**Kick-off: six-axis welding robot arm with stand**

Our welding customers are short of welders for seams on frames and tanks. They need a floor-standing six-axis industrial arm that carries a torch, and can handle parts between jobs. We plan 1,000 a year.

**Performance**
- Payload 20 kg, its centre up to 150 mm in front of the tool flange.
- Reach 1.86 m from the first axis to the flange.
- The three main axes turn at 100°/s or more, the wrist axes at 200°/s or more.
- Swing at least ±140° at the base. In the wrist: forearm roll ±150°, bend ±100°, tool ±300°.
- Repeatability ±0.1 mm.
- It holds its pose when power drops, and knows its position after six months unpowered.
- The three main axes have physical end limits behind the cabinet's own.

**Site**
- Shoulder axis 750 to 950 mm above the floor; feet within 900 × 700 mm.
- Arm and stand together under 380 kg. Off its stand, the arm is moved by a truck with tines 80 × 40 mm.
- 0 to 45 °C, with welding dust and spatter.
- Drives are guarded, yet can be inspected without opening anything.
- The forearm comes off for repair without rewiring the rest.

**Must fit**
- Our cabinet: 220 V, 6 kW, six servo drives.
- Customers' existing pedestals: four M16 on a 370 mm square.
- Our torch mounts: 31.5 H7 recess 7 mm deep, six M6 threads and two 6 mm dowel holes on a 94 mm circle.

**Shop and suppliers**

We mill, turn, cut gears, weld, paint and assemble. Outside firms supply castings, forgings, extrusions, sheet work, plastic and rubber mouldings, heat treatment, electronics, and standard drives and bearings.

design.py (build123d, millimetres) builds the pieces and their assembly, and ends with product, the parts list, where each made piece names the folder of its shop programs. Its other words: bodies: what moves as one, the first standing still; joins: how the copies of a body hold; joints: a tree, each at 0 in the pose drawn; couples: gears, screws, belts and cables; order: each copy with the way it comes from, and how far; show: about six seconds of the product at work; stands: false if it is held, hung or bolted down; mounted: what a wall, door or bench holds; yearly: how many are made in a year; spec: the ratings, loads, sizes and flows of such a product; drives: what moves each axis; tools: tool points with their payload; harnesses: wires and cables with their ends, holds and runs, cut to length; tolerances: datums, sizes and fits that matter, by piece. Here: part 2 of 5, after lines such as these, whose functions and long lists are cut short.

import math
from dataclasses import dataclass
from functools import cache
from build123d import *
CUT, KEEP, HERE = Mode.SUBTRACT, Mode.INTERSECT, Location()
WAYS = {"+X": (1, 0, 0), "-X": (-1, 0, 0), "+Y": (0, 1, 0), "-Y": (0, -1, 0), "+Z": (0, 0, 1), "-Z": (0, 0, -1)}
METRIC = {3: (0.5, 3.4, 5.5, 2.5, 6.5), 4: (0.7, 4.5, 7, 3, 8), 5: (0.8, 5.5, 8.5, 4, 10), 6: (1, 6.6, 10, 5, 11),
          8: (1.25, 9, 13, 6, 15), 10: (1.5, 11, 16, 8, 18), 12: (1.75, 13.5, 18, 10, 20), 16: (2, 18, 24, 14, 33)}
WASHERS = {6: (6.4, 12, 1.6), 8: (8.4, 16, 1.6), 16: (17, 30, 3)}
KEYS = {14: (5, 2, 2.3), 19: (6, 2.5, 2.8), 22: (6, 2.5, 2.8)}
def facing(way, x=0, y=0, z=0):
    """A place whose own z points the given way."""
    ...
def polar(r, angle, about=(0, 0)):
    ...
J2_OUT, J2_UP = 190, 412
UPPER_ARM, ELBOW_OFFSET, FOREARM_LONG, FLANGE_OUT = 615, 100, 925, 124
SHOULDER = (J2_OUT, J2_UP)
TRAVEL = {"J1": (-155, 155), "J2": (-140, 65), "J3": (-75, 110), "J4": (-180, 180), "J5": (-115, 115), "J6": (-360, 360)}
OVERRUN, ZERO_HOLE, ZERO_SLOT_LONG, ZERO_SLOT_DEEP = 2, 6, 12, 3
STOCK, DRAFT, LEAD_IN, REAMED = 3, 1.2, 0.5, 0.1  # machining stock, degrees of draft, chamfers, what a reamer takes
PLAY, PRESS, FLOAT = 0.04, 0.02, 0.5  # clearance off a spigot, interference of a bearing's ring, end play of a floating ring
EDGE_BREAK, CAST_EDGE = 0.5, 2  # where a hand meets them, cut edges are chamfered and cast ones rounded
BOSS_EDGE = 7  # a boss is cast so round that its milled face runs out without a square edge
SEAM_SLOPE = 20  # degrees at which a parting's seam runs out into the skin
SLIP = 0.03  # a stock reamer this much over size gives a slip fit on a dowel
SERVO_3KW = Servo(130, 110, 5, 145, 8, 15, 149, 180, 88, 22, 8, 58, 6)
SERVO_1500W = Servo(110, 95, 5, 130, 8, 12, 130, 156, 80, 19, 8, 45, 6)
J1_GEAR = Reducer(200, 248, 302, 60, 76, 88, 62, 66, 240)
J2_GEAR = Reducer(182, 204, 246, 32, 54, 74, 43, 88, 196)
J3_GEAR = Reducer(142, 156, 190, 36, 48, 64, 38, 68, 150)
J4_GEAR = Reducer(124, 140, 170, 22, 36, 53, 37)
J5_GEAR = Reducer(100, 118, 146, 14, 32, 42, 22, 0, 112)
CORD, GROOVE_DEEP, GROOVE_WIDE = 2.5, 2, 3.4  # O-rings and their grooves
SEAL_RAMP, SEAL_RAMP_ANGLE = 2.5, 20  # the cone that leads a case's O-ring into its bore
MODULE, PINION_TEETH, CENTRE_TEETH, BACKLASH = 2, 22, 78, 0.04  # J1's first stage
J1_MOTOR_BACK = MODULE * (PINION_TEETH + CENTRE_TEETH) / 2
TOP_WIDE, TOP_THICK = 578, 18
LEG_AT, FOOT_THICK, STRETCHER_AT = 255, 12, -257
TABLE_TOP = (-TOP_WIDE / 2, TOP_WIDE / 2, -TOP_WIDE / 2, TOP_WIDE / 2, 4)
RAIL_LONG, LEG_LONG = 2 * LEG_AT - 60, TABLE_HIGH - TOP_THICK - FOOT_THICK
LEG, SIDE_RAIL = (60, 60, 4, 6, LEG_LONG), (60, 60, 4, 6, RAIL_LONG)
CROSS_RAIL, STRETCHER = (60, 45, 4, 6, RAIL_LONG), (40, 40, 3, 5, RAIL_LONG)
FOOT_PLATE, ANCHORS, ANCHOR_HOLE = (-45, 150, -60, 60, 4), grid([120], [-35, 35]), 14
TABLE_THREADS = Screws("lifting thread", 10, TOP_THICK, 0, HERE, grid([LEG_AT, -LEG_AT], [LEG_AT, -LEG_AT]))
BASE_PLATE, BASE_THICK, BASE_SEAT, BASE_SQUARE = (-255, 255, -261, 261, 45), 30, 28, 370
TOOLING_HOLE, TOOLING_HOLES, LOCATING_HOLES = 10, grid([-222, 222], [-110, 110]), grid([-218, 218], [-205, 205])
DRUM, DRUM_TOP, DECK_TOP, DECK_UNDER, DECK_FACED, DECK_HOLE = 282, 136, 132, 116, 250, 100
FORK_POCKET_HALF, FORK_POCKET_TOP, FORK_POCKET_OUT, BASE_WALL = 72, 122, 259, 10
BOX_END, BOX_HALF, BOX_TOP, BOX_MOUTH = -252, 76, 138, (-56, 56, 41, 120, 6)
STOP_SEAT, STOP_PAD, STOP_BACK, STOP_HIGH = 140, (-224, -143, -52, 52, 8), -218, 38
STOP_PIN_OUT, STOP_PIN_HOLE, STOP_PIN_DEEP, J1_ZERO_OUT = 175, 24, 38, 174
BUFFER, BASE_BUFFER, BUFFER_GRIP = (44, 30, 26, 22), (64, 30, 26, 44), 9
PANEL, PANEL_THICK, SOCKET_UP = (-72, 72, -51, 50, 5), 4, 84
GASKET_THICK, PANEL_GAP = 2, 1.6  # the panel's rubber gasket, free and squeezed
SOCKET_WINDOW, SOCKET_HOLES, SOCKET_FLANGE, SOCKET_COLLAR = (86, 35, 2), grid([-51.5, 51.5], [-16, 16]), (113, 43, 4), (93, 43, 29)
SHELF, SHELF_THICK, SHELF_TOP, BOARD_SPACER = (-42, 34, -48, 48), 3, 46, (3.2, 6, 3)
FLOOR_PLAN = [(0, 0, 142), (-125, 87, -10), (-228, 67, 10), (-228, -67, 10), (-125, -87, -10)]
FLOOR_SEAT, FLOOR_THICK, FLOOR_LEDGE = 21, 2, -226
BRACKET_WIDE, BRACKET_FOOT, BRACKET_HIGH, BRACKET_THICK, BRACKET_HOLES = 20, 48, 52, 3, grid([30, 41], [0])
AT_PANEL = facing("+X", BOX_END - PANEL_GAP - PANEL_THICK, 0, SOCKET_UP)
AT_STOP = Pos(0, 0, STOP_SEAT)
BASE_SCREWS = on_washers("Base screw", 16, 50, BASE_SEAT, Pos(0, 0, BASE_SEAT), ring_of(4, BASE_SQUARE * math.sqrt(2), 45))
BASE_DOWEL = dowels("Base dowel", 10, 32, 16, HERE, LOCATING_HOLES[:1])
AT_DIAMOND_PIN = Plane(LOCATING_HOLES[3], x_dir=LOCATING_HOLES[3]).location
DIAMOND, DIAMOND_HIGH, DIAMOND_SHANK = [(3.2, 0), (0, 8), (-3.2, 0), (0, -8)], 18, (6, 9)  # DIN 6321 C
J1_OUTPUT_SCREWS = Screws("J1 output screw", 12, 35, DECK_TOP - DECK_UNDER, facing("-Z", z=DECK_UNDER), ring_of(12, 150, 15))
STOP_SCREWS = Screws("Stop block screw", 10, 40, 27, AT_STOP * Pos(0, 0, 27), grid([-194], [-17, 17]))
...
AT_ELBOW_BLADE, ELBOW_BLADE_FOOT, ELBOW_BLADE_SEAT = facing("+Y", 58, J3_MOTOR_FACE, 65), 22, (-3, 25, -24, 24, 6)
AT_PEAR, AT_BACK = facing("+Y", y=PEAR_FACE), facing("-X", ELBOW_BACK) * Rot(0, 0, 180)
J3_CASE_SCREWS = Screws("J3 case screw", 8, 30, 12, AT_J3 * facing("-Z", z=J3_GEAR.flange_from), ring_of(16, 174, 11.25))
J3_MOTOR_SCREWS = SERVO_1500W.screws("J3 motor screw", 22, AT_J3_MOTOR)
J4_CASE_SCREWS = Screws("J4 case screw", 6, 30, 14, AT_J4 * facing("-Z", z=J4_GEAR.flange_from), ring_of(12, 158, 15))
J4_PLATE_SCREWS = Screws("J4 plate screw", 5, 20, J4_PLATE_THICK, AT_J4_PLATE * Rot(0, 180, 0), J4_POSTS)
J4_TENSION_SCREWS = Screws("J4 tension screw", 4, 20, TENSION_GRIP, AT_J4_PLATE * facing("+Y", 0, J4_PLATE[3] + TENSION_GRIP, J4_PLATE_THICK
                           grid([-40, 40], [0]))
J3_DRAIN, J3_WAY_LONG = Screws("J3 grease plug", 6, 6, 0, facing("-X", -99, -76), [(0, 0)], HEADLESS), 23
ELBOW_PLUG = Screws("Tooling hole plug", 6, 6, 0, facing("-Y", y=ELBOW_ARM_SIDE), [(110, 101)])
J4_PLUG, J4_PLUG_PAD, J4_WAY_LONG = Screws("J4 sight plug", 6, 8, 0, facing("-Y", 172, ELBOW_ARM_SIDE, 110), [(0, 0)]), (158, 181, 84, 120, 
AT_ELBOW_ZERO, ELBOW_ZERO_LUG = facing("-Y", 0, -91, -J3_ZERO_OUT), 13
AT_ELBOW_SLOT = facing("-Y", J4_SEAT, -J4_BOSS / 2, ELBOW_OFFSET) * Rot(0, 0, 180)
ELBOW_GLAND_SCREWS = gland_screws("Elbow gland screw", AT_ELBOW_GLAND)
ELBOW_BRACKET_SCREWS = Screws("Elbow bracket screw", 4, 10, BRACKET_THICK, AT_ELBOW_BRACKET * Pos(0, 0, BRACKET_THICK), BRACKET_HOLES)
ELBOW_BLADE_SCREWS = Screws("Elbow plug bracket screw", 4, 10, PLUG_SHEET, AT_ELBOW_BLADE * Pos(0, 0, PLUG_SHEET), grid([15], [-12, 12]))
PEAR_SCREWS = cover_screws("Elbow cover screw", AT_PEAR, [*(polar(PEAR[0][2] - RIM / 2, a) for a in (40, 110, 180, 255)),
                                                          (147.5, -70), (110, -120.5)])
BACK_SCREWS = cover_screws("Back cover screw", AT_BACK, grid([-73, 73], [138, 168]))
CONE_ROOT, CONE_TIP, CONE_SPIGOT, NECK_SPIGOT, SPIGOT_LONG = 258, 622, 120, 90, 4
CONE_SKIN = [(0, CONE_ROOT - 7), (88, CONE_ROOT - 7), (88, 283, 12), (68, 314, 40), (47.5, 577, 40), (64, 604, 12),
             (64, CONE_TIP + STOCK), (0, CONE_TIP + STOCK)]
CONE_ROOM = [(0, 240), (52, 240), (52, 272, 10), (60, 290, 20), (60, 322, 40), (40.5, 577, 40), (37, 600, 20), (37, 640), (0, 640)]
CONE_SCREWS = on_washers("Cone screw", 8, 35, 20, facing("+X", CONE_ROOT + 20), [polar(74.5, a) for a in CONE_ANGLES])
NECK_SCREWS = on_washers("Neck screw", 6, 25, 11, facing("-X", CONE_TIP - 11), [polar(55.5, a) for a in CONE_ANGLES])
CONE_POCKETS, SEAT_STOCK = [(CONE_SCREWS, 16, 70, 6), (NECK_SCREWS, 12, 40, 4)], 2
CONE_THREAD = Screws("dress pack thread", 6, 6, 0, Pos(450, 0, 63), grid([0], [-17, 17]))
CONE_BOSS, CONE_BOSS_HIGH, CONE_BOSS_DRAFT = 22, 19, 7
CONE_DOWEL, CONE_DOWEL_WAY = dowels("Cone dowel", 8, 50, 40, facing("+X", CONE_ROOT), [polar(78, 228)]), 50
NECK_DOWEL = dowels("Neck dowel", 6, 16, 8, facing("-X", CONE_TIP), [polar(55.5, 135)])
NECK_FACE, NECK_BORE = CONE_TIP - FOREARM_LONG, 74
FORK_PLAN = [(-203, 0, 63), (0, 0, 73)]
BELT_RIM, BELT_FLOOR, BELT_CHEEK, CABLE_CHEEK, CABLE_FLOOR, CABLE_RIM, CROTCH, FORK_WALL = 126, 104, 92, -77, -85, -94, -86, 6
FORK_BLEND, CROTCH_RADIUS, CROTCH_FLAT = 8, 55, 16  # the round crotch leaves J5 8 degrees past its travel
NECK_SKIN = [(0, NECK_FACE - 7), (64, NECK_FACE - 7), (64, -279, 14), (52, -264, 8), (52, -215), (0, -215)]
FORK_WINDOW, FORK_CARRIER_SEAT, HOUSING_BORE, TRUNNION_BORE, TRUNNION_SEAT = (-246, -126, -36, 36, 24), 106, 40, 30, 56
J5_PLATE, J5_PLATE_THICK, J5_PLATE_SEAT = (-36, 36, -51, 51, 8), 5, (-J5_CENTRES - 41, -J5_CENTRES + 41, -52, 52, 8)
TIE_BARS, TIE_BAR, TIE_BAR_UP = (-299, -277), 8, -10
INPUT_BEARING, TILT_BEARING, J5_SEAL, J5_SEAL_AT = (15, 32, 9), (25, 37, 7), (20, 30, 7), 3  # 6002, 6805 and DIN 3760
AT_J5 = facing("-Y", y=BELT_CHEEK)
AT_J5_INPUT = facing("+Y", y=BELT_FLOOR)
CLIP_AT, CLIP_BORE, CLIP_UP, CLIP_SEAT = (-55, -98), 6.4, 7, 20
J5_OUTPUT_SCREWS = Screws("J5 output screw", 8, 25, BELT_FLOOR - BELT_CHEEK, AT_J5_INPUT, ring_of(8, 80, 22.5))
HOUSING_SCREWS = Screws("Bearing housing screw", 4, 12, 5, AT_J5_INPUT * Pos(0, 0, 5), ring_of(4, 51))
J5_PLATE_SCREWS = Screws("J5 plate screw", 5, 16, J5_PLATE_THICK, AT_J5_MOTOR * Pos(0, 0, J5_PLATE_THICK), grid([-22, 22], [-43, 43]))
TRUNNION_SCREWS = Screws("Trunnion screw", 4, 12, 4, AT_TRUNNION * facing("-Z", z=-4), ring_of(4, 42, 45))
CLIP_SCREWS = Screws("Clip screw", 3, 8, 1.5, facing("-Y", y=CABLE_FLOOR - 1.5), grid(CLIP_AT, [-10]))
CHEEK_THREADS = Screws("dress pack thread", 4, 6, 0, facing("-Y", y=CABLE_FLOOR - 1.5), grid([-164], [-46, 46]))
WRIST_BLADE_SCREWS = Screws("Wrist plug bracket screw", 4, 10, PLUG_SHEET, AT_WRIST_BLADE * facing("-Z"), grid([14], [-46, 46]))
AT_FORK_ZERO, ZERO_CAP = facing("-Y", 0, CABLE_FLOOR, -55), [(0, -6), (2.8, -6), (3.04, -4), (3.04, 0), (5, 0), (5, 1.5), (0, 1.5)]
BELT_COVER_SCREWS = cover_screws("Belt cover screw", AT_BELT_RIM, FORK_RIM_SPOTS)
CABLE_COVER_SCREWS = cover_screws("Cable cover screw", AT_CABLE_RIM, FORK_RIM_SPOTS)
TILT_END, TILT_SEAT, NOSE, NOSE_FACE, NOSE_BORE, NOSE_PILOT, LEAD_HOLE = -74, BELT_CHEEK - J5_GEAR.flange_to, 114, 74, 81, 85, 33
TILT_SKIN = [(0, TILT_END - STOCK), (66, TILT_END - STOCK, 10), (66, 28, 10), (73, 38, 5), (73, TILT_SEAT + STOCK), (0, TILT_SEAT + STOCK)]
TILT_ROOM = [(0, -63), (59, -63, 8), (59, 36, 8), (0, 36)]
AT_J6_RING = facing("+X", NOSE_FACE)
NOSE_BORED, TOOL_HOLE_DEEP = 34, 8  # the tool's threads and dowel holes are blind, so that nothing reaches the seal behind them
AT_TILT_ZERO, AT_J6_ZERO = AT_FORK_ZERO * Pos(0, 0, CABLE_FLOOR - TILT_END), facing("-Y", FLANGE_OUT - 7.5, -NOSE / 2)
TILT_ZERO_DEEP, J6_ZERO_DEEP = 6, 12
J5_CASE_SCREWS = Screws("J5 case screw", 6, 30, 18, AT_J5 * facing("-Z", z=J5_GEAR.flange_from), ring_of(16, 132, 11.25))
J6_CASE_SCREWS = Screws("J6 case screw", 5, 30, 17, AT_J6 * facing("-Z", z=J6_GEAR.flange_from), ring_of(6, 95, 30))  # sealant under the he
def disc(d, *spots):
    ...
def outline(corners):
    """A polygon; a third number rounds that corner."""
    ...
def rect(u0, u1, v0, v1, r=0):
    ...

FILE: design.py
def centred(wide, high, r=0, at=(0, 0)):
    return rect(at[0] - wide / 2, at[0] + wide / 2, at[1] - high / 2, at[1] + high / 2, r)


def band(circles, grow=0):
    """The outline of a band laid anticlockwise round circles (u, v, r); a negative r is a hollow."""
    circles = [(u, v, r + grow) for u, v, r in circles]
    normals = [math.degrees(math.atan2(b[1] - a[1], b[0] - a[0]) - math.acos((a[2] - b[2]) / math.dist(a[:2], b[:2])))
               for a, b in zip(circles, circles[1:] + circles[:1])]
    with BuildSketch() as sketch:
        with BuildLine():
            for k, (here, ahead) in enumerate(zip(circles, circles[1:] + circles[:1])):
                sweep = (normals[k] - normals[k - 1]) % 360 - (360 if here[2] < 0 else 0)
                if here[2]:
                    ThreePointArc(*[polar(here[2], normals[k - 1] + sweep * share, here) for share in (0, 0.5, 1)])
                Line(polar(here[2], normals[k], here), polar(ahead[2], normals[k], ahead))
        make_face()
    return sketch.sketch


def slot(a, b, wide):
    return band([(*a, wide / 2), (*b, wide / 2)])


def lens(outer, inner, arc, tip, grow=0):
    with BuildSketch() as sketch:
        with Locations(Rot(0, 0, 180)):
            Circle(outer + grow)
        with Locations((inner + arc, 0)):
            Circle(arc + grow, mode=KEEP)
        fillet([v for v in sketch.vertices() if abs(v.Y) > 1], tip + grow)
    return sketch.sketch


def bracket_seat():
    return rect(-4, BRACKET_FOOT + 4, -BRACKET_WIDE / 2 - 2, BRACKET_WIDE / 2 + 2, 6)


def gear_outline(teeth):
    """Involute teeth of 20 degrees, the first one on +x."""
    pitch = MODULE * teeth / 2
    base, root, tip = pitch * math.cos(math.radians(20)), pitch - 1.25 * MODULE, pitch + 1.1 * MODULE

    def involute(r):
        pressure = math.acos(min(base / r, 1))
        return math.tan(pressure) - pressure

    def flank(r, side, middle=0):
        return polar(r, middle + side * math.degrees((math.pi * MODULE / 2 - BACKLASH) / (2 * pitch) + involute(pitch) - involute(r)))

    start = max(base, root)
    with BuildSketch() as sketch:
        with BuildLine(mode=Mode.PRIVATE) as tooth:
            for side in (-1, 1):
                ThreePointArc(*[flank(r, side) for r in (start, pitch, tip)])
                if start > root:
                    Line(flank(root, side), flank(start, side))
            Line(flank(tip, -1), flank(tip, 1))
            Line(flank(root, 1), flank(root, -1, 360 / teeth))
        make_face([edge.rotate(Axis.Z, 360 * k / teeth) for k in range(teeth) for edge in tooth.edges()])
    return sketch.sketch


def chamfered(section, size=LEAD_IN):
    """A half section with its square outside corners broken."""
    out = []
    for before, corner, after in zip(section[-1:] + section[:-1], section, section[1:] + section[:1]):
        a, b = Vector(*corner) - Vector(*before), Vector(*after) - Vector(*corner)
        if corner[0] and a.normalized().cross(b.normalized()).Z > 0.99:
            cut = min(size, a.length / 4, b.length / 4)
            out += [(p.X, p.Y) for p in (Vector(*corner) - a.normalized() * cut, Vector(*corner) + b.normalized() * cut)]
        else:
            out.append(corner)
    return out


# ---------------------------------------------------------------- features, used inside BuildPart

SKETCH_PLANES = {"X": Plane.YZ, "Y": Plane.XZ, "Z": Plane.XY}


def each(things):
    """One thing or a list of them, as a list."""
    return things if isinstance(things, list) else [things]


def pad(sketch, axis, start, end, mode=Mode.ADD, draft=0, at=HERE):
    """Extrudes a sketch along an axis of each place. Its coordinates are (y, z) on X, (x, z) on Y and (x, y) on Z."""
    along, plane = Vector(WAYS["+" + axis]), SKETCH_PLANES[axis]
    solid = extrude(sketch, abs(end - start), taper=draft, mode=Mode.PRIVATE)
    if plane.z_dir.dot(along) * (end - start) < 0:
        solid = solid.mirror(Plane.XY)
    add([place * Pos(along * start) * plane.location * solid for place in each(at)], mode=mode)


def revolved(section, places):
    solid = revolve(Plane.XZ * outline(section), Axis.Z, mode=Mode.PRIVATE)
    return [place * solid for place in places]


def spun(section, *places, mode=Mode.ADD):
    """Revolves a half section (radius, z) about the z axis of each place."""
    add(revolved(section, places or [HERE]), mode=mode)


def bore(d, depth, place, above=0):
    """A seat with a lead-in, down from the face at that place."""
    r = d / 2
    spun([(0, -depth), (r, -depth), (r, -LEAD_IN), (r + LEAD_IN, 0), *([(r + LEAD_IN, above)] if above else []), (0, above)], place, mode=CUT)


def ramp_radius(d, z):
    return d / 2 + (SEAL_RAMP + z) * math.tan(math.radians(SEAL_RAMP_ANGLE))


def seal_ramp(d, place):
    """The lead-in of a seat that an O-ring slides into."""
    spun([(0, -SEAL_RAMP), (d / 2, -SEAL_RAMP), (ramp_radius(d, 0), 0), (0, 0)], place, mode=CUT)


def groove_size(cord):
    return GROOVE_WIDE * cord / CORD, GROOVE_DEEP * cord / CORD


def o_ring_groove(place, inside, cord=CORD):
    """A groove down from the face at that place, for an O-ring of that bore."""
    wide, deep = groove_size(cord)
    pad(disc(inside + cord + wide) - disc(inside + cord - wide), "Z", -deep, 0, CUT, at=place)


def clearance_holes(groups, home=HERE, sunk=0):
    holes = []
    for screws in each(groups):
        _, hole, _, _, counterbore = METRIC[screws.d]
        head = [(counterbore / 2, 0), (counterbore / 2, sunk)] if sunk else []
        holes += revolved([(0, -screws.grip), (hole / 2, -screws.grip), (hole / 2, 0), *head, (0, sunk)], screws.places(home))
    add(holes, mode=CUT)


def tapped_holes(groups, home=HERE, through=0):
    holes = []
    for screws in each(groups):
        r, core = screws.d / 2, screws.tap_drill / 2
        blind = [(0, -screws.drill_depth - 0.6 * core), (core, -screws.drill_depth), (core, -screws.tap_depth), (r, -screws.tap_depth)]
        section = [*([(0, -through), (r, -through)] if through else blind), (r, 0), (0, 0)]
        holes += revolved(section, [place * Pos(0, 0, -screws.grip) for place in screws.places(home)])
    add(holes, mode=CUT)


def reamed_holes(d, depth, *places):
    """Down from the face at each place; the drill goes 1 mm deeper than the reamer."""
    core = round(d - REAMED, 1) / 2
    spun([(0, -depth - 1 - 0.6 * core), (core, -depth - 1), (core, -depth), (d / 2, -depth), (d / 2, 0), (0, 0)], *places, mode=CUT)


def dowel_seats(pins, home=HERE):
    """Size, depth and places of the holes that dowels are pressed into."""
    return pins.d, pins.length - pins.grip + 1, *pins.places(home)


def dowel_mates(pins, home=HERE, depth=0):
    """The same for the holes that slip over them. A pair is reamed over size, for the error in its distance."""
    return pins.d + SLIP * (len(pins.spots) > 1), depth or pins.grip + 1, *[place * facing("-Z") for place in pins.places(home)]


def zero_slot(place):
    """A keyway that runs along x from the edge at that place."""
    pad(slot((-ZERO_HOLE, 0), (ZERO_SLOT_LONG - ZERO_HOLE / 2, 0), ZERO_HOLE), "Z", -ZERO_SLOT_DEEP, 1, CUT, at=place)


def keyed_bore(shaft, start, end):
    wide, _, deep = KEYS[shaft]
    pad(disc(shaft) + rect(0, shaft / 2 + deep, -wide / 2, wide / 2), "Z", start, end, CUT)


def lump(sketch, axis, start, end, edge, draft=DRAFT, both=False):
    """A drafted boss, rib or pocket whose far edges are rounded."""
    with BuildPart() as part:
        pad(sketch, axis, start, end, draft=draft)
        ends = part.faces().sort_by(Axis((0, 0, 0), Vector(WAYS["+" + axis]) * (end - start)))
        fillet(ends[-1].edges() + (ends[0].edges() if both else []), edge)
    return part.part


def blend(part, boss, radius, mode=Mode.ADD):
    """Adds a boss or cuts a pocket, with a fillet where it meets what is there."""
    add(boss, mode=mode)
    fillet(part.edges(Select.NEW), radius)


def break_outline(part, *places):
    """Chamfers the outlines of the faces that lie in the planes of those places."""
    faces = [face for plane in map(Plane, places) for face in part.faces().filter_by(plane) if plane.contains(face.center(), 0.001)]
    chamfer([edge for face in faces for edge in face.outer_wire().edges()], EDGE_BREAK)


def break_mouths(d, *places):
    """Countersinks the holes of that size in the face at each place."""
    spun([(0, -d / 2 - EDGE_BREAK), (d / 2 + EDGE_BREAK, 0), (0, 0)], *places, mode=CUT)


# ---------------------------------------------------------------- base

def fork_pocket(side, wall=0):
    """The section (y, z) of a tunnel for a fork-lift's tine. Its outer wall thickens toward the plate, which feeds it."""
    out, top, inner = FORK_POCKET_OUT - wall, FORK_POCKET_TOP - wall, DRUM / 2 + 3 if wall else 100
    low, foot = (BASE_THICK, out - 2) if wall else (BASE_THICK - 8, out)
    return outline([(side * inner, low, wall / 2), (side * foot, low, wall / 2), (side * (out - 2), top, 16 - wall), (side * inner, top, wall / 2)])


def fork_tunnel(side):
    """The core of a tunnel, flared at both mouths."""
    section = fork_pocket(side, BASE_WALL)
    with BuildPart() as part:
        pad(section, "X", -FORK_POCKET_HALF, FORK_POCKET_HALF)
        for end in (1, -1):
            pad(section, "X", end * (FORK_POCKET_HALF - CAST_EDGE), end * FORK_POCKET_HALF, draft=-45)
        pad(centred(600, 600), "Z", 0, BASE_THICK, CUT)
    return part.part


@cache
def base_skin():
    with BuildPart() as part:
        add(lump(rect(*BASE_PLATE), "Z", -STOCK, BASE_THICK, 3))
        blend(part, lump(disc(DRUM), "Z", BASE_THICK - 5, DRUM_TOP + STOCK, BOSS_EDGE), 5)
        gusset = band([(130, 25, 0), (212, 25, 0), (212, 32, 0), (220, 106, -72), (145, 104, 0), (130, 104, 0)])
        with BuildPart(mode=Mode.PRIVATE) as rib:
            pad(gusset, "Y", -9, 9)
            pad(outline([(-8, 20), (8, 20), (5, 110), (-5, 110)]), "X", 120, 220, KEEP)
            fillet([e for e in rib.edges() if abs(e.center().Y) > 4 and e.center().X > 131 and e.center().Z > 33], 2.5)
        add([Rot(0, 0, angle) * rib.part for angle in range(45, 360, 90)])
        for side in (1, -1):
            add(lump(fork_pocket(side), "X", -FORK_POCKET_HALF, FORK_POCKET_HALF, CAST_EDGE, draft=0, both=True))
        with BuildPart() as box:
            pad(outline([(-BOX_HALF - 2, 22), (BOX_HALF + 2, 22), (BOX_HALF - 1, BOX_TOP, 8), (1 - BOX_HALF, BOX_TOP, 8)]), "X", BOX_END - STOCK - 1, -112)
            chamfer(box.faces().sort_by(Axis.X)[0].edges().sort_by(Axis.Z)[1:], STOCK + CAST_EDGE)
        add(lump(rect(*STOP_PAD), "Z", BOX_TOP - 2, STOP_SEAT + STOCK, 1))
    return part.part


@cache
def base_casting():
    with BuildPart() as part:
        add(base_skin())
        for side in (1, -1):
            add(fork_tunnel(side), mode=CUT)
            add(lump(centred(290, 72, 14, (0, side * 206)), "Z", -5, 19, 5), mode=CUT)
        pad(rect(-158, 158, -20, 9, 5), "X", -270, 270, CUT)
        add(lump(centred(480, 290, 20), "Z", 0, 19, 5), mode=CUT)
        add(lump(disc(DRUM - 2 * BASE_WALL), "Z", 0, DECK_UNDER - STOCK, 5), mode=CUT)
        add(lump(rect(BOX_END + 14, -100, -65, 65, 8), "Z", 0, DECK_UNDER - 8, 5, draft=0), mode=CUT)
        add(lump(rect(BOX_END + 14, -138, -65, 65, 8), "Z", 0, BOX_TOP - BASE_WALL, 5, draft=0), mode=CUT)
        pad(rect(BOX_END + 10, FLOOR_LEDGE, -70, 70), "Z", 19, BASE_THICK)
        for spot in STOP_DOWELS.spots:
            blend(part, lump(disc(DOWEL_BOSS, spot), "Z", BOX_TOP - BASE_WALL + 1, DOWEL_BOSS_UNDER, 3, draft=5), 2)
        pad(disc(DECK_HOLE - 2 * STOCK), "Z", 0, 150, CUT)
        pad(rect(*BOX_MOUTH), "X", BOX_END - 10, BOX_END + 20, CUT)
    return part.part


def make_base():
    with BuildPart() as part:
        add(base_casting())
        pad(centred(600, 600), "Z", -10, 0, CUT)
        pad(disc(DRUM + 2), "Z", DRUM_TOP, DRUM_TOP + 10, CUT)
        pad(rect(*STOP_PAD[:4]), "Z", STOP_SEAT, STOP_SEAT + 10, CUT)
        break_outline(part, AT_STOP)
        pad(rect(-90, 90, BASE_THICK + 2, 150), "X", BOX_END - 10, BOX_END, CUT)
        pad(disc(DECK_FACED), "Z", DECK_UNDER - 10, DECK_UNDER, CUT)
        pad(disc(DECK_HOLE), "Z", DECK_UNDER, DECK_TOP, CUT)
        bore(J1_GEAR.output, DRUM_TOP - DECK_TOP, Pos(0, 0, DRUM_TOP))
        pad(disc(TOOLING_HOLE, *TOOLING_HOLES), "Z", 0, BASE_THICK, CUT)
        pad(band(FLOOR_PLAN, 1), "Z", 0, FLOOR_SEAT, CUT)
        pad(disc(BASE_DOWEL.d, *LOCATING_HOLES), "Z", 0, BASE_THICK, CUT)
        break_mouths(TOOLING_HOLE, *[Pos(*spot, BASE_THICK) for spot in TOOLING_HOLES + LOCATING_HOLES])
        reamed_holes(*dowel_seats(STOP_DOWELS))
        pad(disc(METRIC[BASE_SCREWS.d][4], *BASE_SCREWS.spots), "Z", BASE_SEAT, BASE_THICK, CUT)
        clearance_holes(BASE_SCREWS)
        pad(disc(J1_PORT_SEAL + 2 * CORD), "Z", -GROOVE_DEEP, 0, CUT, at=AT_J1_PORT)
        pad(disc(J1_PORT), "Z", (DECK_UNDER - DECK_TOP) / 2 - 1, 0, CUT, at=AT_J1_PORT)
        pad(disc(J1_DRAIN.tap_drill), "Z", -J1_DRAIN_WAY, 0, CUT, at=J1_DRAIN.seat)
        pad(disc(J1_DRAIN.d), "Z", -J1_DRAIN.tap_depth, 1, CUT, at=J1_DRAIN.seat)
        clearance_holes(J1_OUTPUT_SCREWS)
        tapped_holes(STOP_SCREWS, through=STOP_SEAT - BOX_TOP + BASE_WALL)
        tapped_holes([PANEL_SCREWS, BASE_CLAMP_SCREWS, EARTH_SCREW, FLOOR_SCREWS])
    return part.part


# ---------------------------------------------------------------- turret

@cache
def turret_cheek():
    with BuildPart() as part:
        add(lump(band(CHEEK_PLAN), "Y", CHEEK_ARM_SIDE, CHEEK_MOTOR_SIDE, 3, draft=0, both=True))
        blend(part, lump(disc(CHEEK_DISH, SHOULDER), "Y", CHEEK_MOTOR_SIDE + 1, CHEEK_DISH_FLOOR, 5), CAST_EDGE, CUT)
        blend(part, lump(centred(MOTOR_PAD, MOTOR_PAD, MOTOR_PAD_CORNER, SHOULDER), "Y", CHEEK_DISH_FLOOR - 1, J2_MOTOR_FACE + STOCK, 1), 4)
        cells = [outline([(*corner, 5) for corner in corners]) for corners in RIB_POCKETS]
        for face, out in ((CHEEK_MOTOR_SIDE, 1), (CHEEK_ARM_SIDE, -1)):
            blend(part, [lump(cell, "Y", face + out, face - 22 * out, 3, draft=0) for cell in cells], CAST_EDGE, CUT)
        transport_lug = outline([polar(128, -32, SHOULDER), (*polar(158, -28, SHOULDER), 5), (*polar(158, 0, SHOULDER), 5), polar(128, 4, SHOULDER)])
        zero_lug = band([(J2_OUT - 16, J2_UP + 128, 0), (J2_OUT + 16, J2_UP + 128, 0), (J2_OUT, J2_UP + ZERO_LUG_UP, 10)])
        for lug in (transport_lug, zero_lug):
            add(lump(lug, "Y", CHEEK_ARM_SIDE, CHEEK_ARM_SIDE + CHEEK_LUG, CAST_EDGE, draft=0, both=True))
    return part.part


@cache
def turret_skin():
    with BuildPart() as collar:
        spun([(0, 226), (101, 226), (91, 350), (0, 350)], Pos(-14, 0, 0) * Rot(0, 0, -30))
        pad(outline(COLLAR_SIDE), "Y", -130, 130, KEEP)
        fillet([e for e in collar.edges(Select.NEW) if e.center().Z > 270], 4)
        pad(centred(400, 900), "Y", CHEEK_ARM_SIDE + 2, -130, CUT)
    with BuildPart() as part:
        add(lump(band(FOOT_PLAN), "Z", FOOT_UNDER - STOCK, FOOT_TOP, 3))
        for spot in FOOT_BOSSES:
            add(lump(centred(*FOOT_BOSS, spot), "Z", FOOT_UNDER - STOCK, FOOT_TOP - 1, 2))
        add(lump(rect(*J1_ZERO_LUG), "Z", FOOT_UNDER - STOCK, J1_ZERO_LUG_TOP, 2))
        blend(part, lump(disc(216, (-12, 0)), "Z", FOOT_TOP - 4, GEAR_ROOM_TOP + 9, 8, draft=5), 5)
        add(collar.part)
        add(turret_cheek())
        add(lump(centred(136, 136, 12, (-J1_MOTOR_BACK, 0)), "Z", 400, PEDESTAL_TOP - 3, 3, draft=0), mode=CUT)
        add(lump(disc(PEDESTAL + 2, (-J1_MOTOR_BACK, 0)), "Z", FOOT_TOP - 4, PEDESTAL_TOP + STOCK, 1))
        add(AT_TURRET_GLAND * lump(disc(GLAND_BOSS), "Z", -12, STOCK, BOSS_EDGE, draft=0))
        half = BUFFER[1] / 2 + 1
        lug = outline([(-half, -BUFFER_LUG, 4), (half, -BUFFER_LUG, 4), (half, STOCK, BOSS_EDGE), (-half, STOCK, BOSS_EDGE)])
        add([home * lump(lug, "X", 53, -BUFFER[0] / 2, 3, draft=0) for home in (AT_J2_FRONT_BUFFER, AT_J2_REAR_BUFFER)])
    return part.part


@cache
def turret_casting():
    seat, case_top = DECK_TOP + J1_GEAR.flange_to, DECK_TOP + J1_GEAR.length + 2
    with BuildPart() as part:
        add(turret_skin())
        pad(outline(WELL), "Z", WELL_FLOOR + 2, 480, CUT)
        pad(rect(*ENTRY_PAD), "Z", WELL_FLOOR - ENTRY_SEAT, STOCK, at=AT_ENTRY)
        for d, top in ((SKIRT_BORE, seat), (J1_GEAR.case, case_top), (GEAR_ROOM, GEAR_ROOM_TOP), (SLEEVE_HOLE, SLEEVE_ROOM_TOP)):
            pad(disc(d - 2 * STOCK), "Z", 180, top - STOCK, CUT)
        pad(disc(PINION_HOLE - 2 * STOCK, (-J1_MOTOR_BACK, 0)), "Z", case_top, 290, CUT)
        for d, floor in ((J2_GEAR.flange, J2_GEAR.flange_to), (J2_GEAR.case, J2_GEAR.length + 2)):
            pad(disc(d - 2 * STOCK), "Z", 30, floor - STOCK, CUT, at=AT_J2)
        pad(disc(J2_SHAFT_HOLE - 2 * STOCK, SHOULDER), "Y", CHEEK_ARM_SIDE, 0, CUT)
    return part.part


def foot_plans():
    """The outlines that make up the turret's underside."""
    return [band(FOOT_PLAN), rect(*J1_ZERO_LUG), *[centred(*FOOT_BOSS, spot) for spot in FOOT_BOSSES]]

def make_turret():
    seat, case_top = DECK_TOP + J1_GEAR.flange_to, DECK_TOP + J1_GEAR.length + 2
    with BuildPart() as faced_off:
        pad(centred(420, 420), "Z", 180, FOOT_UNDER + EDGE_BREAK)
        for plan in foot_plans():
            pad(plan, "Z", FOOT_UNDER + EDGE_BREAK, FOOT_UNDER, CUT, draft=45)
    with BuildPart() as part:
        add(turret_casting())
        # J1: skirt, spigot, gear room, bearing and seal seats
        add(faced_off.part, mode=CUT)
        bore(SKIRT_BORE, seat - FOOT_UNDER, facing("-Z", z=FOOT_UNDER))
        bore(J1_GEAR.case, case_top - seat, facing("-Z", z=seat))
        seal_ramp(J1_GEAR.case, facing("-Z", z=seat))
        pad(disc(GEAR_ROOM), "Z", seat, GEAR_ROOM_TOP, CUT)
        bore(CENTRE_BEARING[1], CENTRE_BEARING[2] + FLOAT, facing("-Z", z=GEAR_ROOM_TOP))
        pad(disc(BEARING_RELIEF), "Z", GEAR_ROOM_TOP, SLEEVE_SEAL_AT - 1, CUT)
        bore(SLEEVE_SEAL[1], SLEEVE_SEAL[2] + 1, facing("-Z", z=SLEEVE_SEAL_AT - 1))
        pad(disc(SLEEVE_HOLE), "Z", seat, SLEEVE_ROOM_TOP, CUT)
        pad(disc(PEDESTAL + 6), "Z", 0, 10, CUT, at=AT_J1_PLATE)
        pad(disc(PINION_HOLE), "Z", case_top - PEDESTAL_TOP, 0, CUT, at=AT_J1_PLATE)
        bore(PEDESTAL_PILOT, J1_PLATE_SPIGOT + 1, AT_J1_PLATE)
        clearance_holes(J1_CASE_SCREWS, sunk=10)
        break_mouths(METRIC[J1_CASE_SCREWS.d][4], *[Pos(*spot, FOOT_TOP) for spot in J1_CASE_SCREWS.spots])
        bore(STOP_PIN_HOLE, STOP_PIN_DEEP, facing("-Z", STOP_PIN_OUT, 0, FOOT_UNDER))
        pad(disc(DRIFT_HOLE, (STOP_PIN_OUT, 0)) + disc(ZERO_HOLE, (-J1_ZERO_OUT, 0)), "Z", FOOT_UNDER, FOOT_TOP, CUT)
        # The well: seat and slot of the cable entry, and the drain
        pad(rect(*ENTRY_PAD[:4]), "Z", 0, STOCK, CUT, at=AT_ENTRY)
        pad(slot(*ENTRY_SLOT), "Z", SLEEVE_ROOM_TOP - ENTRY_SEAT, 0, CUT, at=AT_ENTRY)
        tapped_holes(ENTRY_SCREWS, through=ENTRY_SEAT - SLEEVE_ROOM_TOP)
        pad(disc(WELL_DRAIN), "Z", -22, 0, CUT, at=AT_WELL_DRAIN)
        # J2: reducer seat on one side, motor seat on the other
        pad(disc(J2_GEAR.flange + 2), "Z", 25, J2_GEAR.flange_to, CUT, at=AT_J2)
        bore(J2_GEAR.case, J2_GEAR.length + 2 - J2_GEAR.flange_to, AT_J2 * facing("-Z", z=J2_GEAR.flange_to))
        seal_ramp(J2_GEAR.case, AT_J2 * facing("-Z", z=J2_GEAR.flange_to))
        pad(centred(MOTOR_PAD + 4, MOTOR_PAD + 4), "Z", -10, 0, CUT, at=AT_J2_MOTOR)
        break_outline(part, AT_J2_MOTOR)
        bore(SERVO_3KW.pilot, 6, AT_J2_MOTOR * facing("-Z"))
        bore(J2_SEAL[1], J2_MOTOR_FACE - 6 - J2_SEAL_AT, AT_J2_MOTOR * facing("-Z", z=6))
        pad(disc(J2_SHAFT_HOLE), "Z", 0, 35, CUT, at=AT_J2_MOTOR)
        # Seats of the gland, the buffers and the grease fittings
        pad(disc(GLAND_BOSS + 2), "Z", 0, 5, CUT, at=AT_TURRET_GLAND)
        pad(disc(GLAND_HOLE), "Z", -GLAND_WAY_LONG, 0, CUT, at=AT_TURRET_GLAND)
        bore(GROMMET[1], GROMMET_SEAT, AT_TURRET_GLAND)
        pad(rect(-30, BUFFER_SEAT, -20, 20), "Z", 0, 5, CUT, at=[AT_J2_FRONT_BUFFER, AT_J2_REAR_BUFFER])
        pad(disc(SPOT_FACE), "Z", 0, 5, CUT, at=J1_NIPPLE.places() + J1_LEVEL.places() + J2_DRAIN.places())
        for fitting, long in ((J1_NIPPLE, J1_NIPPLE_WAY), (J1_LEVEL, J1_LEVEL_WAY)):
            pad(disc(GREASE_WAY), "Z", -long, 0, CUT, at=fitting.seat)
        pad(disc(ZERO_HOLE, (J2_OUT, J2_UP + ZERO_LUG_UP)), "Y", CHEEK_ARM_SIDE, CHEEK_ARM_SIDE + CHEEK_LUG, CUT)
        tapped_holes(J2_DRAIN, through=8)
        tapped_holes([J1_PLATE_SCREWS, J2_CASE_SCREWS, J2_MOTOR_SCREWS, TURRET_GLAND_SCREWS,
                      J2_FRONT_BUFFER_SCREWS, J2_REAR_BUFFER_SCREWS, J1_NIPPLE, J1_LEVEL, FRONT_LUG_THREADS, FEED_POST])
    return part.part


# ---------------------------------------------------------------- upper arm

ARM_ENDS = ((0, SHOULDER_RECESS, SHOULDER_SEAT, SHOULDER_HUB, SHOULDER_GROUPS), (UPPER_ARM, ELBOW_RECESS, ELBOW_SEAT, ELBOW_HUB, ELBOW_GROUPS))


def arm_plan(grow=0):
    return band([(0, 0, SHOULDER_BOSS), *ARM_WAIST, (0, UPPER_ARM, ELBOW_BOSS), *[(-x, z, r) for x, z, r in ARM_WAIST[::-1]]], grow)


def arm_crown(wall=0):
    arch = [(y + wall, z) for y, z in ARM_CROWN]
    with BuildSketch() as sketch:
        with BuildLine():
            ThreePointArc(*arch)
            Polyline(arch[2], (0, arch[2][1]), (0, arch[0][1]), arch[0])
        make_face()
    return sketch.sketch


def dress_pad(z):
    """The bone-shaped pad that takes a bracket for the torch's hoses."""
    return band([(CLAMP_HOLES[1], z, 15), (0, z + 28, -20), (CLAMP_HOLES[0], z, 15), (0, z - 28, -20)])


def arm_lug(plan, face, gear, z, rim):
    """A lug that reaches past the boss's rim, outside the flange of the reducer at z."""
    with BuildPart() as part:
        add(lump(plan, "Y", LUG_ROOT, face, 1))
        pad(disc(gear.flange + 2 * LUG_CLEAR, (0, z)), "Y", face + 1, rim - 1, CUT, draft=DRAFT)
    return part.part


@cache
def arm_skin():
    inner, outer = [(AT_FRONT_STRIKE * Pos(0, up, 0)).position for up in (45, -23)]
    shoulder_lug = outline([(-ARM_LUG_HALF, inner.Z, 3), (inner.X, inner.Z, 3), (outer.X, outer.Z, 3), (-ARM_LUG_HALF, outer.Z, 5)])
    elbow_lug = centred(2 * ELBOW_LUG_HALF, BUFFER[1] + 14, 4, (0, UPPER_ARM - J3_BUFFER_OUT + 3))
    with BuildPart() as part:
        pad(arm_plan(), "Y", ARM_PARTING, -250, draft=DRAFT)
        pad(arm_crown(), "X", -150, 150, KEEP)
        fillet(part.faces().sort_by(Axis.Y)[0].edges(), 10)
        add(lump(arm_plan(), "Y", ARM_PARTING, ARM_INNER, 11))
        for boss, rim in ((disc(2 * SHOULDER_BOSS + 1), SHOULDER_RIM), (disc(2 * ELBOW_BOSS + 1, (0, UPPER_ARM)), ELBOW_RIM)):
            add(lump(boss, "Y", ARM_PARTING, rim, CAST_EDGE))
            pad(boss, "Y", ARM_PARTING, ARM_PARTING - 3, draft=SEAM_SLOPE)
        add(arm_lug(shoulder_lug, SHOULDER_LUG_FACE, J2_GEAR, 0, SHOULDER_RIM))
        add(arm_lug(elbow_lug, ELBOW_LUG_FACE, J3_GEAR, UPPER_ARM, ELBOW_RIM))
        for z in PAD_AT:
            pad(dress_pad(z), "Y", PAD_FACE + PAD_HIGH, PAD_FACE - PAD_STOCK, draft=PAD_DRAFT)
            fillet(part.edges(Select.NEW), 2)
    return part.part


@cache
def arm_casting():
    with BuildPart() as passage:
        pad(arm_plan(-ARM_WALL - 1) & rect(-150, 150, *PASSAGE_ENDS), "Y", ARM_INNER - ARM_WALL, -250)
        corners = passage.edges().filter_by(Axis.Y).group_by(Axis.Z)
        fillet(corners[0] + corners[-1], 6)
        pad(arm_crown(ARM_WALL), "X", -150, 150, KEEP)
        faces = passage.faces().sort_by(Axis.Y)
        fillet(faces[0].edges() + faces[-1].edges(), 5)
        for z, recess, *_ in ARM_ENDS:
            pad(disc(2 * (recess + ARM_WALL + 1), (0, z)), "Y", -100, -250, CUT)
        for z in CLAMP_AT:
            pad(centred(CLAMP[0] + 10, CLAMP[1] + 8, 4, (0, z)), "Y", CLAMP_SEAT, -250, CUT)
    with BuildPart() as part:
        add(arm_skin())
        add(passage.part, mode=CUT)
        for z, recess, seat, hub, groups in ARM_ENDS:
            blend(part, lump(disc(2 * recess, (0, z)), "Y", -250, seat - SEAT_STOCK, 4, draft=0), CAST_EDGE, CUT)
            ribs = [slot(polar(hub / 2 - 6, angle + 60, (0, z)), polar(recess + 1, angle + 60, (0, z)), 10) for angle in groups]
            add([lump(rib, "Y", seat, seat - 9, 3) for rib in ribs])
            add(lump(disc(hub, (0, z)), "Y", seat, seat - 11, 3))
        for z in CLAMP_AT:
            pad(rect(-39, 39, CLAMP_SEAT, CLAMP_SEAT + CLAMP[2] + 2, 3), "Z", z - 32, z + 32, CUT)
        for gear, home in ((J2_GEAR, AT_J2_OUTPUT), (J3_GEAR, AT_J3_OUTPUT)):
            pad(disc(gear.output - 2 * STOCK), "Z", STOCK, 40, CUT, at=home)
            pad(disc(gear.case), "Z", 5 + STOCK, 40, CUT, at=home)
            add(home * lump(disc(GREASE_ROOM), "Z", STOCK, -GREASE_ROOM_DEEP, 3), mode=CUT)
    return part.part


def make_upper_arm():
    with BuildPart() as part:
        add(arm_casting())
        for gear, home in ((J2_GEAR, AT_J2_OUTPUT), (J3_GEAR, AT_J3_OUTPUT)):
            pad(disc(gear.case + 6), "Z", 5, 40, CUT, at=home)
            bore(gear.output, 5, home * Pos(0, 0, 5))
        for shape, homes in ((SHOULDER_LENS, AT_SHOULDER_PLATES), (ELBOW_LENS, AT_ELBOW_PLATES)):
            pad(lens(*shape, grow=1), "Z", 0, 10, CUT, at=homes)
        for hub, nipple in ((SHOULDER_HUB, J2_NIPPLE), (ELBOW_HUB, J3_NIPPLE)):
            bore(hub - 2 * HUB_WALL, HUB_DEEP, nipple.seat * Pos(0, 0, HUB_DEEP))
            tapped_holes(nipple, through=24)
        pad(centred(100, 40), "Y", PAD_FACE, PAD_FACE - 5, CUT, at=[Pos(0, 0, z) for z in PAD_AT])
        break_outline(part, PAD_THREADS.seat)
        clearance_holes([J2_OUTER_SCREWS, J2_INNER_SCREWS, J3_OUTER_SCREWS, J3_INNER_SCREWS])
        clearance_holes(CLAMP_SCREWS, sunk=8)
        tapped_holes(PAD_THREADS, through=17)
        break_mouths(PAD_THREADS.d, *PAD_THREADS.places())
        tapped_holes([*J3_BUFFER_SCREWS, LUG_THREADS, RIM_PLUG])
        for place, depth in ARM_ZEROS:
            reamed_holes(ZERO_HOLE, depth, place)
    return part.part


# ---------------------------------------------------------------- elbow housing

def elbow_front_view(wall=0):
    y0, y1, top, r = ELBOW_ARM_SIDE + wall, ELBOW_OPEN_SIDE - wall, ELBOW_TOP - wall, ELBOW_SHOULDERS - wall
    return outline([(y0, -120), (y1, -120), (y1, top - 1, r), (0, top + 1, 600), (y0, top - 1, r)])


def ridge_plan(inside, outside):
    with BuildSketch() as sketch:
        add(disc(outside) - disc(inside))
        for side, end in zip((1, -1), TRAVEL["J3"]):
            add(Rot(0, 0, side * OVERRUN - end - 90) * centred(2 * outside, outside, at=(0, side * (RIDGE_END + outside / 2))), mode=KEEP)
        fillet(sketch.vertices(), 3.5)
    return sketch.sketch


@cache
def elbow_skin():
    with BuildPart() as buttress:
        spun(BUTTRESS, facing("+Y"))
        pad(rect(*BUTTRESS_AREA), "Y", RIDGE_FACE, 0, KEEP)
        fillet([e for e in buttress.edges() if math.hypot(e.center().X, e.center().Z) > RIDGE_INSIDE / 2], 1)
    with BuildPart() as part:
        pad(band(ELBOW_PLAN), "Y", 0, 100, draft=DRAFT)
        pad(band(ELBOW_PLAN), "Y", 0, -100, draft=DRAFT)
        pad(elbow_front_view(), "X", -120, 200, KEEP)
        fillet([e for e in part.edges() if abs(e.center().Y) > 1 and e.center().Z > 190 and e.center().X > 165
                or abs(e.center().Y) > 79 and e.center().Z < 160 and (e.center().X > 0 or e.center().Z < 103)], 6)
        pad(disc(J4_BOSS, (0, ELBOW_OFFSET)), "X", ELBOW_FRONT - 14, J4_SEAT + STOCK)
        fillet(part.edges(Select.NEW), J4_BLEND)
        for side in (1, -1):
            pad(band(ELBOW_PLAN, PARTING_SEAM) & rect(-120, 200, -120, ELBOW_OFFSET), "Y", 0, side * 4 * PARTING_SEAM, draft=SEAM_SLOPE)
        pad(band(PEAR), "Y", ELBOW_OPEN_SIDE - 8, PEAR_FACE + STOCK)
        add(AT_ELBOW_GLAND * lump(disc(GLAND_BOSS + 2), "Z", -35, STOCK, BOSS_EDGE))
        add(lump(ridge_plan(RIDGE_INSIDE, RIDGE_OUTSIDE), "Y", RIDGE_ROOT, RIDGE_FACE, CAST_EDGE, both=True))
        pad(ridge_plan(RIDGE_INSIDE - 16, RIDGE_INSIDE + 4), "Y", RIDGE_ROOT + 9, RIDGE_ROOT - 4)
        add(buttress.part)
        add(lump(rect(*J4_PLUG_PAD), "Y", ELBOW_ARM_SIDE + 15, ELBOW_ARM_SIDE - 1, 0.8))
        add(AT_ELBOW_ZERO * lump(slot((0, 15), (0, 1), 16), "Z", -ELBOW_ZERO_LUG, 0, 1, draft=0, both=True))
    return part.part


@cache
def elbow_casting():
    with BuildPart() as room:
        pad(band([(0, 0, 93), (J4_ROOM_END - 17, 13, 17), (J4_ROOM_END, ELBOW_TOP, 0), (6, ELBOW_TOP, 0), (6, 94, 0)]), "Y", -100, 100)
        pad(elbow_front_view(ELBOW_WALL), "X", -120, 200, KEEP)
        pad(band(FEED_CORE), "Y", 100, -100, KEEP, draft=FEED_TAPER)
        pad(band([(0, 0, 102), (88, 72, 30)]), "Y", -100, J3_MOTOR_FACE + STOCK, CUT)
        pad(disc(GLAND_BOSS), "Z", -20, 0, CUT, at=AT_ELBOW_GLAND)
        for a, b in (J4_POSTS[:2], J4_POSTS[2:]):
            pad(slot(a, b, J4_POST), "Z", J4_PLATE_THICK - STOCK, 60, CUT, at=AT_J4_PLATE)
    with BuildPart() as part:
        add(elbow_skin())
        add(room.part, mode=CUT)
        pad(band(PEAR, -RIM), "Y", 60, 100, CUT)
        pad(rect(*BACK_MOUTH), "X", -20, 10, CUT)
        pad(disc(J4_HOLE, (0, ELBOW_OFFSET)), "X", J4_ROOM_END, 210, CUT)
        pad(disc(J4_GEAR.case - 2 * STOCK), "Z", 20, J4_GEAR.length + 2 - STOCK, CUT, at=AT_J4)
        pad(disc(J3_GEAR.case - 2 * STOCK), "Z", 40, J3_GEAR.length + 2 - STOCK, CUT, at=AT_J3)
        pad(disc(SERVO_1500W.pilot - 2 * STOCK), "Y", -90, -40, CUT)
    return part.part


def make_elbow_housing():
    with BuildPart() as part:
        add(elbow_casting())
        pad(centred(400, 400), "Y", PEAR_FACE, 100, CUT)
        for area in BACK_FACED:
            pad(rect(*area), "X", ELBOW_BACK - 10, ELBOW_BACK, CUT)
        pad(centred(200, 200, at=(0, ELBOW_OFFSET)), "X", J4_SEAT, J4_SEAT + 10, CUT)
        break_outline(part, AT_PEAR, facing("+X", J4_SEAT))
        bore(J4_GEAR.case, J4_GEAR.length + 2 - J4_GEAR.flange_to, facing("+X", J4_SEAT, 0, ELBOW_OFFSET))
        pad(disc(J3_CASE_SEAT), "Z", 40, J3_GEAR.flange_to, CUT, at=AT_J3)
        bore(J3_GEAR.case, J3_GEAR.length + 2 - J3_GEAR.flange_to, AT_J3 * facing("-Z", z=J3_GEAR.flange_to))
        seal_ramp(J3_GEAR.case, AT_J3 * facing("-Z", z=J3_GEAR.flange_to))
        pad(disc(J3_MOTOR_SEAT), "Y", J3_MOTOR_FACE, J3_MOTOR_FACE + 5, CUT)
        bore(SERVO_1500W.pilot, 20, facing("+Y", y=J3_MOTOR_FACE - GROOVE_DEEP), GROOVE_DEEP)
        o_ring_groove(facing("+Y", y=J3_MOTOR_FACE), SERVO_1500W.pilot)
        pad(bracket_seat(), "Z", 0, 5, CUT, at=AT_ELBOW_BRACKET)
        pad(rect(*ELBOW_BLADE_SEAT), "Z", 0, 5, CUT, at=AT_ELBOW_BLADE)
        for a, b in (J4_POSTS[:2], J4_POSTS[2:]):
            pad(slot(a, b, J4_POST + 0.5), "Z", 0, J4_PLATE_THICK, CUT, at=AT_J4_PLATE)
        pad(disc(GLAND_BOSS + 4), "Z", 0, 5, CUT, at=AT_ELBOW_GLAND)
        pad(disc(GLAND_HOLE), "Z", -21, 0, CUT, at=AT_ELBOW_GLAND)
        bore(GROMMET[1], GROMMET_SEAT, AT_ELBOW_GLAND)
        pad(disc(ZERO_HOLE), "Z", -ELBOW_ZERO_LUG, 0, CUT, at=AT_ELBOW_ZERO)
        zero_slot(AT_ELBOW_SLOT)
        for plug, long in ((J3_DRAIN, J3_WAY_LONG), (J4_PLUG, J4_WAY_LONG)):
            pad(disc(SPOT_FACE), "Z", 0, 5, CUT, at=plug.seat)
            pad(disc(GREASE_WAY), "Z", -long, 0, CUT, at=plug.seat)
        clearance_holes(J4_TENSION_SCREWS, sunk=3)
        tapped_holes(ELBOW_PLUG, through=ELBOW_WALL)
        tapped_holes([J3_CASE_SCREWS, J3_MOTOR_SCREWS, J3_DRAIN, J4_CASE_SCREWS, J4_PLATE_SCREWS, ELBOW_GLAND_SCREWS, ELBOW_BRACKET_SCREWS,
                      ELBOW_BLADE_SCREWS, PEAR_SCREWS, BACK_SCREWS, J4_PLUG])
    return part.part


# ---------------------------------------------------------------- forearm cone

def washer_seats(screws):
    """A place under each washer; its x points outward, midway between the two screws of its pair."""
    return [place * Pos(0, 0, -WASHERS[screws.d][2]) * Rot(0, 0, 45 + 90 * (k // 2)) for k, place in enumerate(screws.places())]


@cache
def cone_skin():
    with BuildPart() as part:
        spun(CONE_SKIN, facing("+X"))
        for place in CONE_THREAD.places():
            pad(disc(CONE_BOSS), "Z", -CONE_BOSS_HIGH, SEAT_STOCK, draft=CONE_BOSS_DRAFT, at=place)
            fillet(part.edges(Select.NEW), 3)
    return part.part


@cache
def cone_casting():
    with BuildPart() as part:
        add(cone_skin())
        spun(CONE_ROOM, facing("+X"), mode=CUT)
        for screws, wide, long, _ in CONE_POCKETS:
            pocket = Pos(0, 0, SEAT_STOCK) * flat(band([(0, 0, wide / 2), (25, 0, wide / 2 + 4)]), long)
            blend(part, [place * pocket for place in washer_seats(screws)], EDGE_BREAK, CUT)
    return part.part


def make_forearm_cone():
    with BuildPart() as part:
        add(cone_casting())
        spigot_face(CONE_SPIGOT, facing("-X", CONE_ROOT))
        pad(disc(200), "X", CONE_TIP, CONE_TIP + 10, CUT)
        bore(NECK_SPIGOT, SPIGOT_LONG + 1, facing("+X", CONE_TIP))
        for screws, wide, _, cutter in CONE_POCKETS:
            half = (wide + 1) / 2
            pad(slot((-half, cutter / 2), (half, cutter / 2), cutter), "X", -half, 25, CUT, at=washer_seats(screws))
        clearance_holes([CONE_SCREWS, NECK_SCREWS])
        reamed_holes(*dowel_mates(CONE_DOWEL, depth=CONE_DOWEL_WAY))
        reamed_holes(*dowel_mates(NECK_DOWEL))
        pad(disc(CONE_BOSS, *CONE_THREAD.spots), "Z", 0, 5, CUT, at=CONE_THREAD.seat)
        tapped_holes(CONE_THREAD)
        break_outline(part, facing("-X", CONE_ROOT), facing("+X", CONE_TIP), CONE_THREAD.seat)
        break_mouths(CONE_THREAD.d, *CONE_THREAD.places())
    return part.part


def spigot_face(d, place):
    """Faces a flange back, and leaves a spigot standing on it."""
    r = (d - PLAY) / 2
    spun([(0, SPIGOT_LONG), (r, SPIGOT_LONG), (r, 0), (100, 0), (100, 12), (0, 12)], place, mode=CUT)


# ---------------------------------------------------------------- wrist fork and tilt body

def fork_waist(wall=0):
    """The outline (x, z) of the body between the cheeks."""
    x, z, r = FORK_PLAN[0]
    return band([(x, z, r - 3), *[(CROTCH - CROTCH_RADIUS, side * CROTCH_FLAT / 2, CROTCH_RADIUS) for side in (-1, 1)]], -wall)


@cache
def fork_skin():
    with BuildPart() as neck:
        spun(NECK_SKIN, facing("+X"))
    with BuildPart() as part:
        pad(fork_waist(), "Y", CABLE_CHEEK - 2, BELT_CHEEK + 3)
        for rim, cheek in ((BELT_RIM + STOCK, BELT_CHEEK + 1), (CABLE_RIM - STOCK, CABLE_CHEEK)):
            pad(band(FORK_PLAN, FORK_BLEND), "Y", rim, cheek)
            fillet(part.edges(Select.NEW), FORK_BLEND)
        pad(band(FORK_PLAN), "Y", CABLE_RIM - 10, BELT_RIM + 10, KEEP)
        blend(part, neck.part, 6)
        pad(disc(FORK_CARRIER_SEAT), "Y", BELT_CHEEK - 2, BELT_CHEEK + 2)
    return part.part

@cache
def fork_casting():
    with BuildPart() as part:
        add(fork_skin())
        add(lump(fork_waist(FORK_WALL), "Y", CABLE_CHEEK, BELT_CHEEK - 2, 5, draft=0, both=True), mode=CUT)
        add(lump(band(FORK_PLAN, -RIM), "Y", BELT_RIM + 10, BELT_FLOOR + 2, 1.5, draft=0), mode=CUT)
        add(lump(band(FORK_PLAN, -RIM), "Y", CABLE_RIM - 10, CABLE_FLOOR - 1.5, 2, draft=0), mode=CUT)
        pad(rect(*FORK_WINDOW), "Y", 0, BELT_RIM, CUT)
        pad(slot((-205, 0), (-162, 0), 80), "Y", CABLE_RIM, 0, CUT)
        pad(disc(NECK_BORE), "X", NECK_FACE - 10, -225, CUT)
        for x in TIE_BARS:
            pad(centred(TIE_BAR, TIE_BAR, 3, (x, TIE_BAR_UP)), "Y", -40, 40)
        pad(centred(TIE_BAR, TIE_BAR - 1, 2, (0, TIE_BAR_UP)), "X", *TIE_BARS)
    return part.part


def make_wrist_fork():
    with BuildPart() as part:
        add(fork_casting())
        spigot_face(NECK_SPIGOT, facing("-X", NECK_FACE))
        pad(band(FORK_PLAN, 5), "Y", BELT_RIM, BELT_RIM + 10, CUT)
        pad(band(FORK_PLAN, 5), "Y", CABLE_RIM - 10, CABLE_RIM, CUT)
        pad(disc(FORK_CARRIER_SEAT + 4), "Y", BELT_CHEEK - 5, BELT_CHEEK, CUT)
        pad(disc(FORK_CARRIER_SEAT), "Y", BELT_FLOOR, BELT_RIM, CUT)
        pad(rect(*J5_PLATE_SEAT), "Y", BELT_FLOOR, BELT_RIM, CUT)
        bore(HOUSING_BORE, BELT_FLOOR - BELT_CHEEK, AT_J5_INPUT)
        pad(disc(TRUNNION_SEAT), "Y", CABLE_RIM, CABLE_FLOOR, CUT)
        pad(disc(CLIP_SEAT, *CLIP_SCREWS.spots), "Y", CABLE_RIM, CABLE_FLOOR, CUT)
        bore(TRUNNION_BORE, CABLE_CHEEK - CABLE_FLOOR, facing("-Y", y=CABLE_FLOOR))
        clearance_holes(J5_OUTPUT_SCREWS)
        for screws, wall in ((HOUSING_SCREWS, 12), (J5_PLATE_SCREWS, 14), (TRUNNION_SCREWS, 8), (CLIP_SCREWS, 9), (CHEEK_THREADS, 10),
                             (WRIST_BLADE_SCREWS, 10)):
            tapped_holes(screws, through=wall)
        tapped_holes(NECK_SCREWS, Pos(FOREARM_LONG, 0, 0))
        reamed_holes(*dowel_seats(NECK_DOWEL, Pos(FOREARM_LONG, 0, 0)))
        pad(disc(SPOT_FACE), "Z", 0, 5, CUT, at=AT_FORK_ZERO)
        pad(disc(ZERO_HOLE), "Z", CABLE_FLOOR - CABLE_CHEEK, 0, CUT, at=AT_FORK_ZERO)
        tapped_holes(BELT_COVER_SCREWS)
        tapped_holes(CABLE_COVER_SCREWS)
    return part.part


@cache
def tilt_skin():
    with BuildPart() as part:
        spun(TILT_SKIN, facing("+Y") * Rot(0, 0, 180))
        pad(disc(NOSE), "X", 0, NOSE_FACE + STOCK)
        fillet(part.edges(Select.NEW), 2)
    return part.part


@cache
def tilt_casting():
    with BuildPart() as part:
        add(tilt_skin())
        spun(TILT_ROOM, facing("+Y") * Rot(0, 0, 180), mode=CUT)
        pad(disc(NOSE_BORE - 2 * STOCK), "X", 0, NOSE_FACE + 10, CUT)
        pad(disc(LEAD_HOLE - 2 * STOCK), "Y", TILT_END - 10, 0, CUT)
        pad(disc(J5_GEAR.case - 2 * STOCK), "Z", 20, J5_GEAR.length + 2 - STOCK, CUT, at=AT_J5)
    return part.part


def make_tilt_body():
    with BuildPart() as part:
        add(tilt_casting())
        pad(disc(160), "Y", TILT_SEAT, TILT_SEAT + 10, CUT)
        pad(disc(160), "Y", TILT_END - 10, TILT_END, CUT)
        pad(disc(160), "X", NOSE_FACE, NOSE_FACE + 10, CUT)
        bore(J5_GEAR.case, J5_GEAR.length + 2 - J5_GEAR.flange_to, facing("+Y", y=TILT_SEAT))
        seal_ramp(J5_GEAR.case, facing("+Y", y=TILT_SEAT))
        bore(NOSE_PILOT, SPIGOT_LONG + 1, AT_J6_RING)
        pad(disc(NOSE_BORE), "Z", -NOSE_BORED, 0, CUT, at=AT_J6_RING)
        reamed_holes(ZERO_HOLE, TILT_ZERO_DEEP, AT_TILT_ZERO)
        bore(TILT_BEARING[1] - PRESS, TILT_BEARING[2], facing("-Y", y=TILT_END))
        pad(disc(LEAD_HOLE), "Y", TILT_END, -60, CUT)
        tapped_holes(J5_CASE_SCREWS)
        tapped_holes(J6_CASE_SCREWS)
    return part.part


# ---------------------------------------------------------------- table

def hollow_section(wide, high, wall, radius, length):
    with BuildPart() as part:
        pad(centred(wide, high, radius), "Z", -length / 2, length / 2)
        pad(centred(wide - 2 * wall, high - 2 * wall, radius - wall), "Z", -length / 2, length / 2, CUT)
    return part.part


def make_table_leg():
    return hollow_section(*LEG)


def make_side_rail():
    """As wide as a leg, so that its ends stand clear of the leg's round corners."""
    with BuildPart() as part:
        add(hollow_section(*SIDE_RAIL))
        break_outline(part, Pos(0, 0, -RAIL_LONG / 2), Pos(0, 0, RAIL_LONG / 2))
    return part.part


def make_cross_rail():
    return hollow_section(*CROSS_RAIL)


def make_stretcher():
    return hollow_section(*STRETCHER)


def make_table_top():
    with BuildPart() as part:
        pad(rect(*TABLE_TOP), "Z", -TOP_THICK, 0)
        tapped_holes(BASE_SCREWS, through=TOP_THICK)
        tapped_holes(TABLE_THREADS, through=TOP_THICK)
        break_outline(part, HERE, Pos(0, 0, -TOP_THICK))
        break_mouths(TABLE_THREADS.d, *TABLE_THREADS.places())
        pad(disc(BASE_DOWEL.d, *BASE_DOWEL.spots), "Z", -TOP_THICK, 0, CUT)
        pad(disc(DIAMOND_SHANK[0]), "Z", -TOP_THICK, 0, CUT, at=AT_DIAMOND_PIN)
    return part.part


def flat(sketch, thick):
    with BuildPart() as part:
        extrude(sketch, thick, dir=(0, 0, 1))
    return part.part


def make_table_foot():
    return flat(rect(*FOOT_PLATE) - disc(ANCHOR_HOLE, *ANCHORS), FOOT_THICK)


# ---------------------------------------------------------------- plates, brackets and stops

def panel_plan():
    return rect(*PANEL) - disc(METRIC[PANEL_SCREWS.d][1], *[tuple(place.position)[:2] for place in PANEL_SCREWS.places(AT_PANEL)])


def make_socket_panel():
    with BuildPart() as part:
        pad(panel_plan() - centred(*SOCKET_WINDOW), "Z", 0, PANEL_THICK)
        for screws in (SOCKET_SCREWS, EARTH_BAR_SCREWS):
            tapped_holes(screws, AT_PANEL, PANEL_THICK)
    return part.part


def make_panel_gasket():
    return flat(panel_plan() - Pos(0, -SOCKET_UP) * rect(*BOX_MOUTH), GASKET_THICK)


def make_board_shelf():
    return flat(rect(*SHELF) - disc(BOARD_SCREWS.d, *BOARD_SCREWS.spots), SHELF_THICK)


def make_floor_plate():
    return flat(band(FLOOR_PLAN) - disc(METRIC[FLOOR_SCREWS.d][1], *FLOOR_SCREWS.spots), FLOOR_THICK)
